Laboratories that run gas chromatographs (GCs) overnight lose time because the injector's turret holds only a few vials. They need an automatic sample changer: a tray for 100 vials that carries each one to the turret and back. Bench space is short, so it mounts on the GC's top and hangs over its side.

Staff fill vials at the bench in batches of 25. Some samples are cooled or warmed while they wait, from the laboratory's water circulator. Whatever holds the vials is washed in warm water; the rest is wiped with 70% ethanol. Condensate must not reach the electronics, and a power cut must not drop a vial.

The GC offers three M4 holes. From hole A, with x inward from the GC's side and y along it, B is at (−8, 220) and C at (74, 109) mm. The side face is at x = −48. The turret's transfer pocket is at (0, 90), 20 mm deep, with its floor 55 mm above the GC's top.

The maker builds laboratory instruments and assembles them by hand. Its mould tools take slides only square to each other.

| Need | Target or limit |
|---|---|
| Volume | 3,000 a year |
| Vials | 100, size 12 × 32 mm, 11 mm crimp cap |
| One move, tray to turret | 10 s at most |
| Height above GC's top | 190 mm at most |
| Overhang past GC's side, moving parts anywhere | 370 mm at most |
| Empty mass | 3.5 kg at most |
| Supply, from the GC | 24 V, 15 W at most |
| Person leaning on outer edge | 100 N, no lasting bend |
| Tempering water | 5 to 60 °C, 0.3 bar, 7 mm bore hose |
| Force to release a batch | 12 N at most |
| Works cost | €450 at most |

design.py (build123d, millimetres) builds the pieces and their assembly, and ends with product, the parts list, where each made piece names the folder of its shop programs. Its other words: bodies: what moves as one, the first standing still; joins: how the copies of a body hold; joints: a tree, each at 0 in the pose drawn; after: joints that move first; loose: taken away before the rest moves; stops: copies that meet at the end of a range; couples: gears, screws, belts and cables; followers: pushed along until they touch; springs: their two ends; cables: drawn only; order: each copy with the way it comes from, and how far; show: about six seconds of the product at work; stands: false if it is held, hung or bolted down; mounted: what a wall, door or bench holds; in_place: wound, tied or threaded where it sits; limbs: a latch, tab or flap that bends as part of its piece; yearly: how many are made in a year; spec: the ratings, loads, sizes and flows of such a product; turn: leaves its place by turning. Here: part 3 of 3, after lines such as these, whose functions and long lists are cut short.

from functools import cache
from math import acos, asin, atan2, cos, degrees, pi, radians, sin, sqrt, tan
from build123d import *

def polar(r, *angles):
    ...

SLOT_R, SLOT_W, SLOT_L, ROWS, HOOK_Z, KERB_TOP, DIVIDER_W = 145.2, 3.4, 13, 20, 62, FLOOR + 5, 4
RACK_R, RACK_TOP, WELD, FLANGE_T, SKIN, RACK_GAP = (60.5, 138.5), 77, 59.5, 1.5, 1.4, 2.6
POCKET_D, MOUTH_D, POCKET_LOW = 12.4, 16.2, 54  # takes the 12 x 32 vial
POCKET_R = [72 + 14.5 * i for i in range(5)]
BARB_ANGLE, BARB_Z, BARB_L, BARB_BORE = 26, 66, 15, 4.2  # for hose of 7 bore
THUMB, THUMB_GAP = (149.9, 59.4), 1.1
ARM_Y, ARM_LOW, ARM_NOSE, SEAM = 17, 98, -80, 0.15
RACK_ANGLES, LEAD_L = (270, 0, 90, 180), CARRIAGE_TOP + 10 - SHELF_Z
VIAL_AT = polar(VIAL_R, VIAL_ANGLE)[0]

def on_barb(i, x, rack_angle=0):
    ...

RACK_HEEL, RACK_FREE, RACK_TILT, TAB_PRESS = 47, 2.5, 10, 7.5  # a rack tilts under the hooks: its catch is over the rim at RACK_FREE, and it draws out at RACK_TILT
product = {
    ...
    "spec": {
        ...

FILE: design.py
        "acts": [
            {"act": "swing the idle arm clear", "joint": "turn", "from": 0, "to": 45, "grip": "Front cover-1", "at": [115, -ARM_Y, 110], "hold": "Frame-1",
             "by": ["motor detent through the belt", "grease"], "curve": [[0, 0.8], [2, 0.6], [45, 0.6]], "source": "worked"},
            {"act": "press the rack's tab", "joint": "tab 1", "from": 0, "to": TAB_PRESS, "grip": "Rack top-1", "at": [0, 0.6 - THUMB[0], THUMB[1] + 0.6], "hold": "Dish-1",
             "by": ["tab 1"], "curve": [[0, 0], [TAB_PRESS, 9]], "source": "worked"},
            {"act": "tilt the rack out of its slot", "joint": "rack 1", "from": 0, "to": RACK_FREE, "grip": "Rack top-1", "at": on_barb(1, BARB_L - 4, RACK_ANGLES[0]), "hold": "Dish-1",
             "by": [["Rack top-1", "Dish-1"]], "curve": [[0, 0.5], [RACK_FREE, 0.4]], "source": "worked"},
            {"act": "tube from hole", "joint": "vial.slide", "from": 0, "to": 30, "grip": "Vial-1", "at": [*VIAL_AT, POCKET_LOW + 30], "hold": "Rack top-1",
             "by": [["Vial-1", "Rack top-1"]], "curve": [[0, 0.04], [30, 0.04]], "source": "worked"},
            {"act": "load a vial", "joint": "vial.slide", "from": 30, "to": 0, "grip": "Vial-1", "at": [*VIAL_AT, POCKET_LOW + 33], "hold": "Rack top-1",
             "by": [["Vial-1", "Rack top-1"]], "curve": [[30, -0.04], [0, -0.04]], "source": "worked"},
            {"act": "lower the rack, tab pressed", "joint": "rack 1", "from": RACK_FREE, "to": 0, "grip": "Rack top-1", "at": [*polar(POCKET_R[-1], 270 + 180 / ROWS)[0], RACK_TOP], "hold": "Dish-1",
             "by": [["Rack top-1", "Dish-1"]], "curve": [[RACK_FREE, -0.4], [0, -0.5]], "source": "worked"},
            {"act": "hose on barb", "mate": "hose 7 bore", "from": 0, "to": 12, "grip": "Rack top-1", "at": on_barb(1, BARB_L, RACK_ANGLES[0]), "hold": "Rack top-1",
             "by": ["hose stretched over two barbs"], "curve": [[0, 0], [4.5, 20], [9, 30], [12, 32]], "source": "worked"},
        ],
    },
}
